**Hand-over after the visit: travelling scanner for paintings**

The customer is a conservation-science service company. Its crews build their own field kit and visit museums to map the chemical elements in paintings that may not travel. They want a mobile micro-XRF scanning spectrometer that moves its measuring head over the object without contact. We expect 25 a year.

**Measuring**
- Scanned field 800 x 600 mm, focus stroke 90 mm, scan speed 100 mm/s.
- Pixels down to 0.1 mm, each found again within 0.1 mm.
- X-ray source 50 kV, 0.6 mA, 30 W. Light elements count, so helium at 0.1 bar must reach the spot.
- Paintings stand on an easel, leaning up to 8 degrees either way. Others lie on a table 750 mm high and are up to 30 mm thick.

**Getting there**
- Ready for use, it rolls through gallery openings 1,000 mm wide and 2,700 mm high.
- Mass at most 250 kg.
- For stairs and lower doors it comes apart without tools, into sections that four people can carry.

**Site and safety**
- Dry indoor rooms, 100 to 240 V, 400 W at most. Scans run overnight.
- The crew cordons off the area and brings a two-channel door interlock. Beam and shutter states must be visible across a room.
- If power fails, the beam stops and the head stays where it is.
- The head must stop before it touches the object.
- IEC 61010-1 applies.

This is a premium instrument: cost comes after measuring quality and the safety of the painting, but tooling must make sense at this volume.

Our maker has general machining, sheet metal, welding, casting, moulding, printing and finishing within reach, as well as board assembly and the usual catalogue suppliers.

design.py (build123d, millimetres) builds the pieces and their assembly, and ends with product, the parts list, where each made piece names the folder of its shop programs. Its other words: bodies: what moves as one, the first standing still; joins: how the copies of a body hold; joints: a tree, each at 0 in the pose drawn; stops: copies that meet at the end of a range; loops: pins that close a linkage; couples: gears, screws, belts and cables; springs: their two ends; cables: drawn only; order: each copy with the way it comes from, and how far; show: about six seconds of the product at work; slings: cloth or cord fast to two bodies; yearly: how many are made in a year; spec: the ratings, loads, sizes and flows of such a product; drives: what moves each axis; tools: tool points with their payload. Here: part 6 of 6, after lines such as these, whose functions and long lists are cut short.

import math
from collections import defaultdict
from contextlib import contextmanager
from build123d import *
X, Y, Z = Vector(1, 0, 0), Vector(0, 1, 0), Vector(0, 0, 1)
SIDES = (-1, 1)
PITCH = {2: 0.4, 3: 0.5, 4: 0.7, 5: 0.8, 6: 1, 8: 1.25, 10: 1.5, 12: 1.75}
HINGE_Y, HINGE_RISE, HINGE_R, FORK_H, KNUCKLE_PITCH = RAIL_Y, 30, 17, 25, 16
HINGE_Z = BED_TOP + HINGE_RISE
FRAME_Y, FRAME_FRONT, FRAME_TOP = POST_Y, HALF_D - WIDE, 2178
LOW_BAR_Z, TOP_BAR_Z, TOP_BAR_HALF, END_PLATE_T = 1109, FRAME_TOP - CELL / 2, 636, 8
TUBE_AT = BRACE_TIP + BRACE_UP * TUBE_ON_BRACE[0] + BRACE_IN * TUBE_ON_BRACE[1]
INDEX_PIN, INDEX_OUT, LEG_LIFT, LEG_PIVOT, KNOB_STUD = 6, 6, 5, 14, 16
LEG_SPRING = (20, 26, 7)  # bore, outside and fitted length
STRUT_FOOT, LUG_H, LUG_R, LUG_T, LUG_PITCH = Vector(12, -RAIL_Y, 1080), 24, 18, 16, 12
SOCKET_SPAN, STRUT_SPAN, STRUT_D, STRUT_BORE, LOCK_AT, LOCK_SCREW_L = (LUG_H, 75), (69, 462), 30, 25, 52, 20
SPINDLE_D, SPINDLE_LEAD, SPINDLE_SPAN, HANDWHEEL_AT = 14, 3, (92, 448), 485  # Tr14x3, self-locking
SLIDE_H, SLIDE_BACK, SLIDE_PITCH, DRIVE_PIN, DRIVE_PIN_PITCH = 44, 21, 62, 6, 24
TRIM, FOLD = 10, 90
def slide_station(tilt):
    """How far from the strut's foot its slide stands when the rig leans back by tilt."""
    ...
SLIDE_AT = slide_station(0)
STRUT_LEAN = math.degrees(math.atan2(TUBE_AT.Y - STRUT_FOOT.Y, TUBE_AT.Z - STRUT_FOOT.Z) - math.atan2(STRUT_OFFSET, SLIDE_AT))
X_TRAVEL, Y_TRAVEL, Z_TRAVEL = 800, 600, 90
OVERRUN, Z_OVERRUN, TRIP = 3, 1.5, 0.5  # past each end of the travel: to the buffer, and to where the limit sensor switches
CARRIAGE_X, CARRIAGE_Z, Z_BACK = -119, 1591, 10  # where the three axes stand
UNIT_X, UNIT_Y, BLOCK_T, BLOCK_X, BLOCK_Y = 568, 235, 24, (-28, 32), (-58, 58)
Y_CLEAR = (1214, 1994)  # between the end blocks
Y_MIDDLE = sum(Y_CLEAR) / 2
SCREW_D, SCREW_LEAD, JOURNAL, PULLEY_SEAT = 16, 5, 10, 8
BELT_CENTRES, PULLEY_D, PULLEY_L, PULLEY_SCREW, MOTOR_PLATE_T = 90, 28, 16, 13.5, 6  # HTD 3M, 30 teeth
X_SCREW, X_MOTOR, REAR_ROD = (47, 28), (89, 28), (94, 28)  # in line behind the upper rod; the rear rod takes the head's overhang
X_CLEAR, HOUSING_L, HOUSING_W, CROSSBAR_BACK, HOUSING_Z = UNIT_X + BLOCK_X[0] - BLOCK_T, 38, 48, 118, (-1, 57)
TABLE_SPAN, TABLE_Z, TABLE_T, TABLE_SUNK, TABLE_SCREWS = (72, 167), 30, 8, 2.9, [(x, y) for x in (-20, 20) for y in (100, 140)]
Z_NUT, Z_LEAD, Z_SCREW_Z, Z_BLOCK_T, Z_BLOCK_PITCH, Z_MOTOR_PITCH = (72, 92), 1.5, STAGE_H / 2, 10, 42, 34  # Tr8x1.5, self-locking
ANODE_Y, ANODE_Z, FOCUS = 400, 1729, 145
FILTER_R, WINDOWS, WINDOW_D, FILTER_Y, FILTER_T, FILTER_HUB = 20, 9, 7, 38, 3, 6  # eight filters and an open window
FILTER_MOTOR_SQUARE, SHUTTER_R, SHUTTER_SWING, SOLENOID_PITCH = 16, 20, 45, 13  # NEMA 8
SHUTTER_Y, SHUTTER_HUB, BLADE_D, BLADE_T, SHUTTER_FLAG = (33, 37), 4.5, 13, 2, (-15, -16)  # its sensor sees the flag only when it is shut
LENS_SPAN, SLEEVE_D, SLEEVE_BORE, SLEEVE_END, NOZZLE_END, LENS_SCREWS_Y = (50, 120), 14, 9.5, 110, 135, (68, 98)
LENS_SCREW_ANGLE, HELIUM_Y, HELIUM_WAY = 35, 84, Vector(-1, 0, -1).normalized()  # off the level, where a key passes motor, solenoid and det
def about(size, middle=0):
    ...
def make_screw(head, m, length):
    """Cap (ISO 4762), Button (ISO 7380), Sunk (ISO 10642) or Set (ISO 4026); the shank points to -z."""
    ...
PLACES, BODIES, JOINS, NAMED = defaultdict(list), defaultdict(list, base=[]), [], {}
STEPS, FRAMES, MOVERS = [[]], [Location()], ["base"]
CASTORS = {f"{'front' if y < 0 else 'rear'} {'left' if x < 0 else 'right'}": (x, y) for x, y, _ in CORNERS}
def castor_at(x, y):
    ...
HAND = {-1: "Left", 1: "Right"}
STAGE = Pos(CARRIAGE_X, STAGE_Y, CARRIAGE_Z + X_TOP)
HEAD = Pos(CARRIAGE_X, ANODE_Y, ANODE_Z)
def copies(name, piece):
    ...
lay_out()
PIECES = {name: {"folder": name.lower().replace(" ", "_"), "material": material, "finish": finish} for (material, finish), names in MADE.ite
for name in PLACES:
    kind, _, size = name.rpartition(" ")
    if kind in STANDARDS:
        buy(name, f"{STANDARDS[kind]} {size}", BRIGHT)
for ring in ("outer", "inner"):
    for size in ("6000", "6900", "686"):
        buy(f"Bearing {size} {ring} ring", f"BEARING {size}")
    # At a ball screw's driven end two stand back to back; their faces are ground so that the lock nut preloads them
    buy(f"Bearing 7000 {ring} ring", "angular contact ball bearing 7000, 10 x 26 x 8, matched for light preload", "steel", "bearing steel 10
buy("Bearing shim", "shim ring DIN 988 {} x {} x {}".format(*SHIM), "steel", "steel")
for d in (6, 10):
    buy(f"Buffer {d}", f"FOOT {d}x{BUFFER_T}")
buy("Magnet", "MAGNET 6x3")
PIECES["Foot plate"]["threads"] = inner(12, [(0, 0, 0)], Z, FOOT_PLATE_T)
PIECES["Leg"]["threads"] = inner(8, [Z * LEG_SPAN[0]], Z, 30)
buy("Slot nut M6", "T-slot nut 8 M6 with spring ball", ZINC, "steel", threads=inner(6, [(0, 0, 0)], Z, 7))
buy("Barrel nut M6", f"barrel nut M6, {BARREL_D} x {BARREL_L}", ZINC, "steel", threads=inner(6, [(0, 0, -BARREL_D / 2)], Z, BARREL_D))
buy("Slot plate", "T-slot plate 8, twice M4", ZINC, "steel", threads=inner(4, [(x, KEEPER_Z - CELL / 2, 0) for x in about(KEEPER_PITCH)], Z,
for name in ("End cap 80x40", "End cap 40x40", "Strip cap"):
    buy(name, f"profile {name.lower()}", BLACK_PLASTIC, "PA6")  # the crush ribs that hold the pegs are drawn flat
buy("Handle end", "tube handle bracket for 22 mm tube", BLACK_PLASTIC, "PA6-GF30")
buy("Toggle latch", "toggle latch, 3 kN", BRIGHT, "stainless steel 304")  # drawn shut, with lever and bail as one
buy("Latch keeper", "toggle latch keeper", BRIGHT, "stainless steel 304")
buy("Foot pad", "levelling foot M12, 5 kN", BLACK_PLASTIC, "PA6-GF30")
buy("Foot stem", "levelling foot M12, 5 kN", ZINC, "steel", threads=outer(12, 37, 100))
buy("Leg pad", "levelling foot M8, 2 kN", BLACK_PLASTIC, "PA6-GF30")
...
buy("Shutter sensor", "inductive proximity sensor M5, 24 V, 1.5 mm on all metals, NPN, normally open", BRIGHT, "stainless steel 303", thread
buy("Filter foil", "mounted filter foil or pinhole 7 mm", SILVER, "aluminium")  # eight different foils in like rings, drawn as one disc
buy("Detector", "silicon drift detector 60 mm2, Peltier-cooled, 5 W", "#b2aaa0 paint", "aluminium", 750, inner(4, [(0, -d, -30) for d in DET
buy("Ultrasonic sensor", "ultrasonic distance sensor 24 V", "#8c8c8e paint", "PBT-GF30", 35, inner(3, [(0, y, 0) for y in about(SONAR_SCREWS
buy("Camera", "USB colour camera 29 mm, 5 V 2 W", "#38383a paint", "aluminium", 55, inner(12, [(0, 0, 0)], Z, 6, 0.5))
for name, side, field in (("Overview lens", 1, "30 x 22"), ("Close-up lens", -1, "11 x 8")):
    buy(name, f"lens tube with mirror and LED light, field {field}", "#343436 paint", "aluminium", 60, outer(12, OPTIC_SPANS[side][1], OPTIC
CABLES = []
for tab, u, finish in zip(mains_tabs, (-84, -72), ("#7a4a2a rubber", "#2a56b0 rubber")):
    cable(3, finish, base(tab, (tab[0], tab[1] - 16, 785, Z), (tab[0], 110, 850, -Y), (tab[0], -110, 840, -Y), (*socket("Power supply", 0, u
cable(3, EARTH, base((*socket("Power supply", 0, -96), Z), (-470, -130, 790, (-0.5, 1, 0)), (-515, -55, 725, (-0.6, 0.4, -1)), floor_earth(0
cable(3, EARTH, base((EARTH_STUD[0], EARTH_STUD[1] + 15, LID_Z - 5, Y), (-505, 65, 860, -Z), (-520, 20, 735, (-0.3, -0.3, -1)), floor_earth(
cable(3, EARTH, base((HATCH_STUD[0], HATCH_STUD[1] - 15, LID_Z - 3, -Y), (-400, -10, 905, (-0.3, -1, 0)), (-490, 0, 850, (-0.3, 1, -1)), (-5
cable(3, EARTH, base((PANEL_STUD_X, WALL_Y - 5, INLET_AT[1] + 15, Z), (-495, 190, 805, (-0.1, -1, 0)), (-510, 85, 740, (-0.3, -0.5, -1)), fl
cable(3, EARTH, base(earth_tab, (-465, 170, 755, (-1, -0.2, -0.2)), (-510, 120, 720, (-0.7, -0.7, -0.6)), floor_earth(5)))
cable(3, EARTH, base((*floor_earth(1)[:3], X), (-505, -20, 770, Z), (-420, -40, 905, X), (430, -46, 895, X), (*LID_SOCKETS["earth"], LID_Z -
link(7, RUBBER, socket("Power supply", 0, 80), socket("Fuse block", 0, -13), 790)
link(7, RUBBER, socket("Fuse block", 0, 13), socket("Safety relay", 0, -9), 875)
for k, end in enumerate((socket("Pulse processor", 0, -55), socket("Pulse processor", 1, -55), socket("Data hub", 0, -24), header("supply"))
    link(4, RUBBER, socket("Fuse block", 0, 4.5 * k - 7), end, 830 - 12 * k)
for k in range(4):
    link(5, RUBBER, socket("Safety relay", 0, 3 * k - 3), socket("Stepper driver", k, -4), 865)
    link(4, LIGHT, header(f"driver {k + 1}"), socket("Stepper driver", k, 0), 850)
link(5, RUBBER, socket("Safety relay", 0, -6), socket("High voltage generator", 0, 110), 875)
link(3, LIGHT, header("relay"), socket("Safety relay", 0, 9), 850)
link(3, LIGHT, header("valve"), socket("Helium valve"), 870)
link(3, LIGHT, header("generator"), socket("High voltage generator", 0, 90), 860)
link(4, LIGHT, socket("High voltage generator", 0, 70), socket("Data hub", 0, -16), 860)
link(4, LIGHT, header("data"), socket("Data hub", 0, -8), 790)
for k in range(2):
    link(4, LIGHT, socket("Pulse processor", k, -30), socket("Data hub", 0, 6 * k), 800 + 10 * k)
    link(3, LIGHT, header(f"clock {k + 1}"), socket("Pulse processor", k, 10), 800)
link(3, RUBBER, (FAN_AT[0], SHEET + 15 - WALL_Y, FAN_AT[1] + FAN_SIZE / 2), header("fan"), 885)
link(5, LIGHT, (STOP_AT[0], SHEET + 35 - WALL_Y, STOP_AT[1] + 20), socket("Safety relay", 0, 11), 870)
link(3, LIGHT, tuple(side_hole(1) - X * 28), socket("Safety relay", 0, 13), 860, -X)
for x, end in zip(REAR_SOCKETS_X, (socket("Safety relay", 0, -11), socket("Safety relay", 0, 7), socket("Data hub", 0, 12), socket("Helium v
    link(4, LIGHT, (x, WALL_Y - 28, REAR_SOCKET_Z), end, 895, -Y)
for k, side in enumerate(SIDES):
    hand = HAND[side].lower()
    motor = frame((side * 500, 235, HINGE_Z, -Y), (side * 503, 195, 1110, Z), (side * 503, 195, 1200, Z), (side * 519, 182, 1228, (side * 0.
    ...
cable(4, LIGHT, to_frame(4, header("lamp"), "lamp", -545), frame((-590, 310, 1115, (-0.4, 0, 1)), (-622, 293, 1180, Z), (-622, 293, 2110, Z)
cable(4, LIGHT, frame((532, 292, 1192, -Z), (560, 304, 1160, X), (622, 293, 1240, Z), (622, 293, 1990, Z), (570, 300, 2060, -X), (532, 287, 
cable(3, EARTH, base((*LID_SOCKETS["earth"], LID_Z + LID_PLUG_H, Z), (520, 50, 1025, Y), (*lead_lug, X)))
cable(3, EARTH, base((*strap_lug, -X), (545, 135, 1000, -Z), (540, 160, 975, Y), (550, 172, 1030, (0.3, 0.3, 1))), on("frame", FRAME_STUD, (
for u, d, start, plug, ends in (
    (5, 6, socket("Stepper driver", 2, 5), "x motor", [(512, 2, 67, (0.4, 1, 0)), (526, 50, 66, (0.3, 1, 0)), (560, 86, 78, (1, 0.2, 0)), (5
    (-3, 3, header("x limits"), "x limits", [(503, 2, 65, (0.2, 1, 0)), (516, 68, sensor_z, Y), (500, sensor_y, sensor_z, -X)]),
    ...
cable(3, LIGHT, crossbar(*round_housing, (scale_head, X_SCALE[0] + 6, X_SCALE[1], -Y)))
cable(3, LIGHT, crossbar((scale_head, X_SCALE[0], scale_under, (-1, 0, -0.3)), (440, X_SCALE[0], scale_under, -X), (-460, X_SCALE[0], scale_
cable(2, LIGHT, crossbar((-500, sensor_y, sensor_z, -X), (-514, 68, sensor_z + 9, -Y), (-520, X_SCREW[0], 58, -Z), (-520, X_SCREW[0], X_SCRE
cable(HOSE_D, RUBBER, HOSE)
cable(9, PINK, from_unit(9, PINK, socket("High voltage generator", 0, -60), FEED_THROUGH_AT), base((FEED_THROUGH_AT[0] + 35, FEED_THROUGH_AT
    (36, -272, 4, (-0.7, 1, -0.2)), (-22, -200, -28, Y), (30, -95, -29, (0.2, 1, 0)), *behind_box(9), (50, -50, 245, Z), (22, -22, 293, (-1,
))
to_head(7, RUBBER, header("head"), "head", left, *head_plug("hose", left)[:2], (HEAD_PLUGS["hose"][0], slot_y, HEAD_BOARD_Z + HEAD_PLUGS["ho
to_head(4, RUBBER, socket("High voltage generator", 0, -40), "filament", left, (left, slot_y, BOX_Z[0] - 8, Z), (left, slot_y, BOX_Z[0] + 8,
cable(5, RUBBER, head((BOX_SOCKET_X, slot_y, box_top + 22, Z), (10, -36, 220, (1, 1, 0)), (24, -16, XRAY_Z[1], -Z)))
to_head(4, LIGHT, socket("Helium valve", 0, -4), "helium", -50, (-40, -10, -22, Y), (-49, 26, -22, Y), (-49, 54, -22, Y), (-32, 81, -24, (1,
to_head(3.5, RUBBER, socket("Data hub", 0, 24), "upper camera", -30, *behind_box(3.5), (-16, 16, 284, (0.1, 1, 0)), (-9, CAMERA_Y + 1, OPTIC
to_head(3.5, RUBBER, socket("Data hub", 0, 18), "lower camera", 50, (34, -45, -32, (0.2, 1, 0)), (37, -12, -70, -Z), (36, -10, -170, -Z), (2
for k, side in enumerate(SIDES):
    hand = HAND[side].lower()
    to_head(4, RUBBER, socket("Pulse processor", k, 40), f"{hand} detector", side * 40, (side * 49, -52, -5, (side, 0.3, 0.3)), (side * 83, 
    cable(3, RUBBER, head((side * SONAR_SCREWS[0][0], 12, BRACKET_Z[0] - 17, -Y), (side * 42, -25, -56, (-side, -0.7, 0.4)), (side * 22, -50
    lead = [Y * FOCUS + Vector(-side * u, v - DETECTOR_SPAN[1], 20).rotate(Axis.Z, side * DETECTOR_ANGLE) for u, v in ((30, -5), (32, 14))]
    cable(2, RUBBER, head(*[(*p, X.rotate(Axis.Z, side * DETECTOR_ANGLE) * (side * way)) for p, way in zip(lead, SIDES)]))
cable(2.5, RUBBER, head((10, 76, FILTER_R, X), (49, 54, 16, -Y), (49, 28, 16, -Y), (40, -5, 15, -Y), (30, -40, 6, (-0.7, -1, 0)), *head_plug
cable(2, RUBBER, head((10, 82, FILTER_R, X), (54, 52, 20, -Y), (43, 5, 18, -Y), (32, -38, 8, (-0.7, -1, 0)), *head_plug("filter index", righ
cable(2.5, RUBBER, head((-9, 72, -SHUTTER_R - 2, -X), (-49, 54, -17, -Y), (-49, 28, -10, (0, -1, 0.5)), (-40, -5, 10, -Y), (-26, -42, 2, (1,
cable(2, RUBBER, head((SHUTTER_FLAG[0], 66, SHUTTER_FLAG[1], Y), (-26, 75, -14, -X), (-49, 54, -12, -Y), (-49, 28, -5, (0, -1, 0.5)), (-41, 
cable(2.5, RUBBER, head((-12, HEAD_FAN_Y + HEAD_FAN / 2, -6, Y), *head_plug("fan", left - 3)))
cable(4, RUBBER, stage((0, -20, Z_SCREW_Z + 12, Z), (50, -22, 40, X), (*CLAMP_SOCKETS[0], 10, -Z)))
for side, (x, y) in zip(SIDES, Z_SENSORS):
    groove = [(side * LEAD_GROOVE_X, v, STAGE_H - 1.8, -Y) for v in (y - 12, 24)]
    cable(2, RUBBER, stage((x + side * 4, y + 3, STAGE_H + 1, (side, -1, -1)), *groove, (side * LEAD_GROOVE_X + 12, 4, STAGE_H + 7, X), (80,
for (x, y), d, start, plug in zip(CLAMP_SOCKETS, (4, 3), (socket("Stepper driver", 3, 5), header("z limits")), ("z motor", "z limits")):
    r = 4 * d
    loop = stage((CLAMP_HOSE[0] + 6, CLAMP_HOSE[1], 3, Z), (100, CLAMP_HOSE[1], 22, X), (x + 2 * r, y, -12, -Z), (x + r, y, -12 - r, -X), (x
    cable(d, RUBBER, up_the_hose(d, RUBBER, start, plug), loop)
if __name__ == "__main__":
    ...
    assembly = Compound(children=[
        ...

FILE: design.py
        *copies("Button screw M3x12", make_screw("Button", 3, 12)),  # Button screw M3x12
        *copies("Cap screw M3x8", make_screw("Cap", 3, 8)),  # Cap screw M3x8
        *copies("Cap screw M4x16", make_screw("Cap", 4, 16)),  # Cap screw M4x16
        *copies("Button screw M5x16", make_screw("Button", 5, 16)),  # Button screw M5x16
        *copies("Cap screw M5x20", make_screw("Cap", 5, 20)),  # Cap screw M5x20
        *copies("Set screw M3x4", make_screw("Set", 3, 4)),  # Set screw M3x4
        *copies("Cap screw M2x14", make_screw("Cap", 2, 14)),  # Cap screw M2x14
        *copies("Set screw M5x5", make_screw("Set", 5, 5)),  # Set screw M5x5
        *copies("Cap screw M4x25", make_screw("Cap", 4, 25)),  # Cap screw M4x25
        *copies("Cap screw M3x25", make_screw("Cap", 3, 25)),  # Cap screw M3x25
        *copies("Sunk screw M3x8", make_screw("Sunk", 3, 8)),  # Sunk screw M3x8
        *copies("Button screw M3x16", make_screw("Button", 3, 16)),  # Button screw M3x16
        *copies("Button screw M4x25", make_screw("Button", 4, 25)),  # Button screw M4x25
        *copies("Cap screw M4x20", make_screw("Cap", 4, 20)),  # Cap screw M4x20
        *copies("Set screw M4x6", make_screw("Set", 4, 6)),  # Set screw M4x6
    ])

X_SCAN, Y_SCAN = about(X_TRAVEL, -CARRIAGE_X), about(Y_TRAVEL, Y_MIDDLE - CARRIAGE_Z)
X_RANGE, Y_RANGE = ([start - OVERRUN, end + OVERRUN] for start, end in (X_SCAN, Y_SCAN))
Z_RANGE = [-Z_BACK - Z_OVERRUN, Z_TRAVEL - Z_BACK + Z_OVERRUN]
STRUT_UP = Z.rotate(Axis.X, -STRUT_LEAN)
LOCK_OUT, KNOB_OUT = 360 * LOCK_SCREW_L / PITCH[6], 360 * LEG_LIFT / PITCH[8]
SEATED = {"strut release": 0}  # the strut stays in its socket while the crank trims the rig; it is drawn out to lay the rig down


def joint(name, kind, on, moves, point, axis, **more):
    return {"name": name, "type": kind, "on": on, "moves": moves, "at": list(Vector(point)), "axis": list(axis), **more}


JOINTS = [
    # Past the strut's ten degrees, two people carry the top bar down until the legs stand
    joint("tilt", "hinge", "base", "frame", (0, HINGE_Y, HINGE_Z), -X, range=[-TRIM, FOLD], after={"left leg.turn": -FOLD, "right leg.turn": FOLD, "lock screw": LOCK_OUT}),
    joint("strut foot", "hinge", "base", "socket", STRUT_FOOT, X, range=[-60, 30]),
    # The lock screw goes through the socket into the foot plug, and holds in shear
    joint("strut release", "slide", "socket", "strut", STRUT_FOOT + STRUT_UP * LOCK_AT, STRUT_UP, range=[0, slide_station(FOLD) - SLIDE_AT], comes_out=True, after={"lock screw": LOCK_OUT}, holds_by=["Lock screw-1", "Foot plug-1"]),
    joint("lock screw", "screw", "strut", "lock screw", STRUT_FOOT + STRUT_UP * LOCK_AT, -X, range=[0, LOCK_OUT], pitch=PITCH[6], comes_out=True),
    joint("strut slide", "slide", "strut", "slide", STRUT_FOOT + STRUT_UP * SLIDE_AT, STRUT_UP, range=[slide_station(t) - SLIDE_AT for t in (-TRIM, TRIM)], after=SEATED),
    joint("crank", "hinge", "strut", "crank", STRUT_FOOT + STRUT_UP * HANDWHEEL_AT, STRUT_UP, range=[(SLIDE_AT - slide_station(t)) * 360 / SPINDLE_LEAD for t in (TRIM, -TRIM)], after=SEATED, holds_by=["Spindle nut-1", "Strut spindle-1"]),
    joint("y", "slide", "frame", "crossbar", (0, UNIT_Y, CARRIAGE_Z), Z, range=Y_RANGE),
    joint("x", "slide", "crossbar", "carriage", (CARRIAGE_X, UNIT_Y, CARRIAGE_Z), X, range=X_RANGE),
    joint("z", "slide", "carriage", "head", STAGE.position + Vector(0, sum(TABLE_SPAN) / 2, TABLE_Z), Y, range=Z_RANGE),
    joint("x screw", "hinge", "crossbar", "x screw", (0, UNIT_Y + X_SCREW[0], CARRIAGE_Z + X_SCREW[1]), X),
    joint("x rotor", "hinge", "crossbar", "x rotor", (X_CLEAR, UNIT_Y + X_MOTOR[0], CARRIAGE_Z + X_MOTOR[1]), X),
    joint("z screw", "hinge", "carriage", "z screw", STAGE.position + Z * Z_SCREW_Z, Y),
    joint("filter", "hinge", "head", "filter wheel", HEAD.position + Vector(0, FILTER_Y, FILTER_R), Y),
    joint("shutter", "hinge", "head", "shutter", HEAD.position + Vector(0, SHUTTER_Y[1], -SHUTTER_R), Y, range=[0, SHUTTER_SWING]),
]
COUPLES = [
    {"follows": "strut slide", "drive": "crank", "ratio": -SPINDLE_LEAD / 360, "between": ["Spindle nut-1", "Strut spindle-1"], "unit": True},
    {"follows": "x screw", "drive": "x", "ratio": -360 / SCREW_LEAD, "between": ["X ball screw-1", "Ball nut-3"], "unit": True},
    {"follows": "x rotor", "drive": "x screw", "between": ["Pulley-6", "Pulley-5"], "belt": "Short toothed belt-1"},
    {"follows": "z screw", "drive": "z", "ratio": -360 / Z_LEAD, "between": ["Z lead screw-1", "Z nut-1"], "unit": True},
]
STOPS = [{"joint": "strut slide", "at": slide_station(t) - SLIDE_AT, "between": [f"Dowel {DRIVE_PIN}x12-{k}", "Strut tube-1"]} for k, t in ((1, -TRIM), (2, TRIM))]
STOPS += [{"joint": "y", "at": end, "between": [f"Cap screw M5x30-{k + 2}", f"Buffer 10-{k}"]} for k, end in zip((1, 2), Y_RANGE)]
STOPS += [{"joint": "x", "at": end, "between": ["X carriage-1", f"Buffer 10-{k}"]} for k, end in zip((6, 5), X_RANGE)]
STOPS += [{"joint": "z", "at": end, "between": ["Z nut-1", f"Buffer 6-{k}"]} for k, end in zip((1, 2), Z_RANGE)]
SPRINGS = []
for k, side in enumerate(SIDES, 1):
    hand, pivot = HAND[side].lower(), Vector(side * (TOP_BAR_HALF + END_PLATE_T), FRAME_Y, TOP_BAR_Z)
    SPRINGS += [{"copy": f"Leg spring-{k}", "from": ["frame", list(pivot)], "to": [f"{hand} leg", list(pivot + X * (side * LEG_SPRING[2]))]}]
    JOINTS += [
        joint(f"{hand} screw", "hinge", "frame", f"{hand} screw", (side * UNIT_X, UNIT_Y, Y_MIDDLE), Z),
        joint(f"{hand} rotor", "hinge", "frame", f"{hand} rotor", (side * UNIT_X, UNIT_Y - BELT_CENTRES, Y_CLEAR[0] - BLOCK_T), Z),
        joint(f"{hand} knob", "screw", "frame", f"{hand} knob", pivot, X * side, range=[0, 360 * KNOB_STUD / PITCH[8]], pitch=PITCH[8], comes_out=True),
        joint(
            f"{hand} leg", "turn-slide", "frame", f"{hand} leg", pivot, X * side, range={"slide": [0, LEG_LIFT], "turn": sorted([0, side * FOLD])},
            after={f"{hand} knob": KNOB_OUT, f"{hand} leg.slide": LEG_LIFT}, holds_by=[f"Index pin-{2 * k}", f"Leg plate-{k}"],
        ),
    ]
    COUPLES += [
        {"follows": f"{hand} screw", "drive": "y", "ratio": -360 / SCREW_LEAD, "between": [f"Y ball screw-{k}", f"Ball nut-{k}"], "unit": True},
        {"follows": f"{hand} rotor", "drive": f"{hand} screw", "between": [f"Pulley-{2 * k}", f"Pulley-{2 * k - 1}"], "belt": f"Toothed belt-{k}"},
    ]
    STOPS += [{"joint": f"{hand} leg.turn", "at": end, "between": [f"Leg plate-{k}", f"Index pin-{2 * k}"]} for end in (0, side * FOLD)]
for name, corner in CASTORS.items():
    JOINTS += [joint(f"{name} swivel", "hinge", "base", f"{name} fork", castor_at(*corner), Z), joint(f"{name} wheel", "hinge", f"{name} fork", f"{name} wheel", castor_at(*corner), Y)]

product = {
    "name": "Mobile micro-XRF scanning spectrometer",
    "yearly": 25,
    "pieces": PIECES,
    "bodies": dict(BODIES),
    "joins": JOINS,
    "joints": JOINTS,
    "couples": COUPLES,
    "stops": STOPS,
    "loops": [{"between": ["slide", "frame"], "at": list(TUBE_AT), "axis": list(X)}],
    "springs": SPRINGS,
    "slings": [["Energy chain-1", "frame", "crossbar"]],  # a chain of hinged links that rolls over its bend
    # Thrust = 2 pi x torque x efficiency / lead. A stepper keeps 0.4 N m at 1200 rpm; ball screw 0.9, belt 0.95, lead screw 0.33.
    # Two like motors and two brakes carry y together, and one motor is named for both
    "drives": [
        {"joint": "y", "by": ["Stepper 57-2", "Stepper 57 rotor-2"], "rated": 850, "peak": 2400, "speed": 100, "brake": True},
        {"joint": "x", "by": ["Stepper 57-3", "Stepper 57 rotor-3"], "rated": 425, "peak": 1250, "speed": 100, "brake": True},
        {"joint": "z", "by": ["Z motor-1", "Z motor rotor-1"], "rated": 200, "peak": 400, "speed": 20},
        {"joint": "filter", "by": ["Filter motor-1", "Filter motor rotor-1"], "rated": 0.01, "peak": 0.02, "speed": 180},
        {"joint": "shutter", "by": ["Shutter solenoid-1", "Shutter solenoid rotor-1"], "rated": 0.01, "peak": 0.01, "speed": 700},
    ],
    "tools": [{"on": "Helium nozzle-1", "at": list(HEAD.position + Y * FOCUS), "payload_kg": 0}],  # the head is the only load
    "cables": CABLES,
    "order": STEPS[0],
    "show": [
        {"move": {"crank": -7200, **SEATED}, "seconds": 1.5},
        {"move": {"x": X_SCAN[0], "z": 60, "filter": 2 * 360 / WINDOWS}, "seconds": 1},
        {"move": {"y": Y_SCAN[1]}, "seconds": 1},
        {"move": {"shutter": SHUTTER_SWING}, "light": True, "seconds": 0.3},
        {"move": {"x": X_SCAN[1]}, "seconds": 1.2, "steady": True},
        {"move": {"y": 0}, "seconds": 0.5},
        {"move": {"x": X_SCAN[0]}, "seconds": 1.2, "steady": True},
        {"move": {"y": Y_SCAN[0]}, "seconds": 0.5},
        {"move": {"x": X_SCAN[1]}, "seconds": 1.2, "steady": True},
        {"move": {"shutter": 0, "z": 0}, "seconds": 0.5},
    ],
    "spec": {
        "grams": 200000, "size": [1400, None, None], "volts": 230, "watts": 400,
        "flows": [{"of": "helium", "bar": 0.1, "in": list(HEAD.position + HELIUM_WAY * 16 + Y * HELIUM_Y), "out": list(HEAD.position + Y * (NOZZLE_END - 2)), "bore": 0.5}],
    },
}
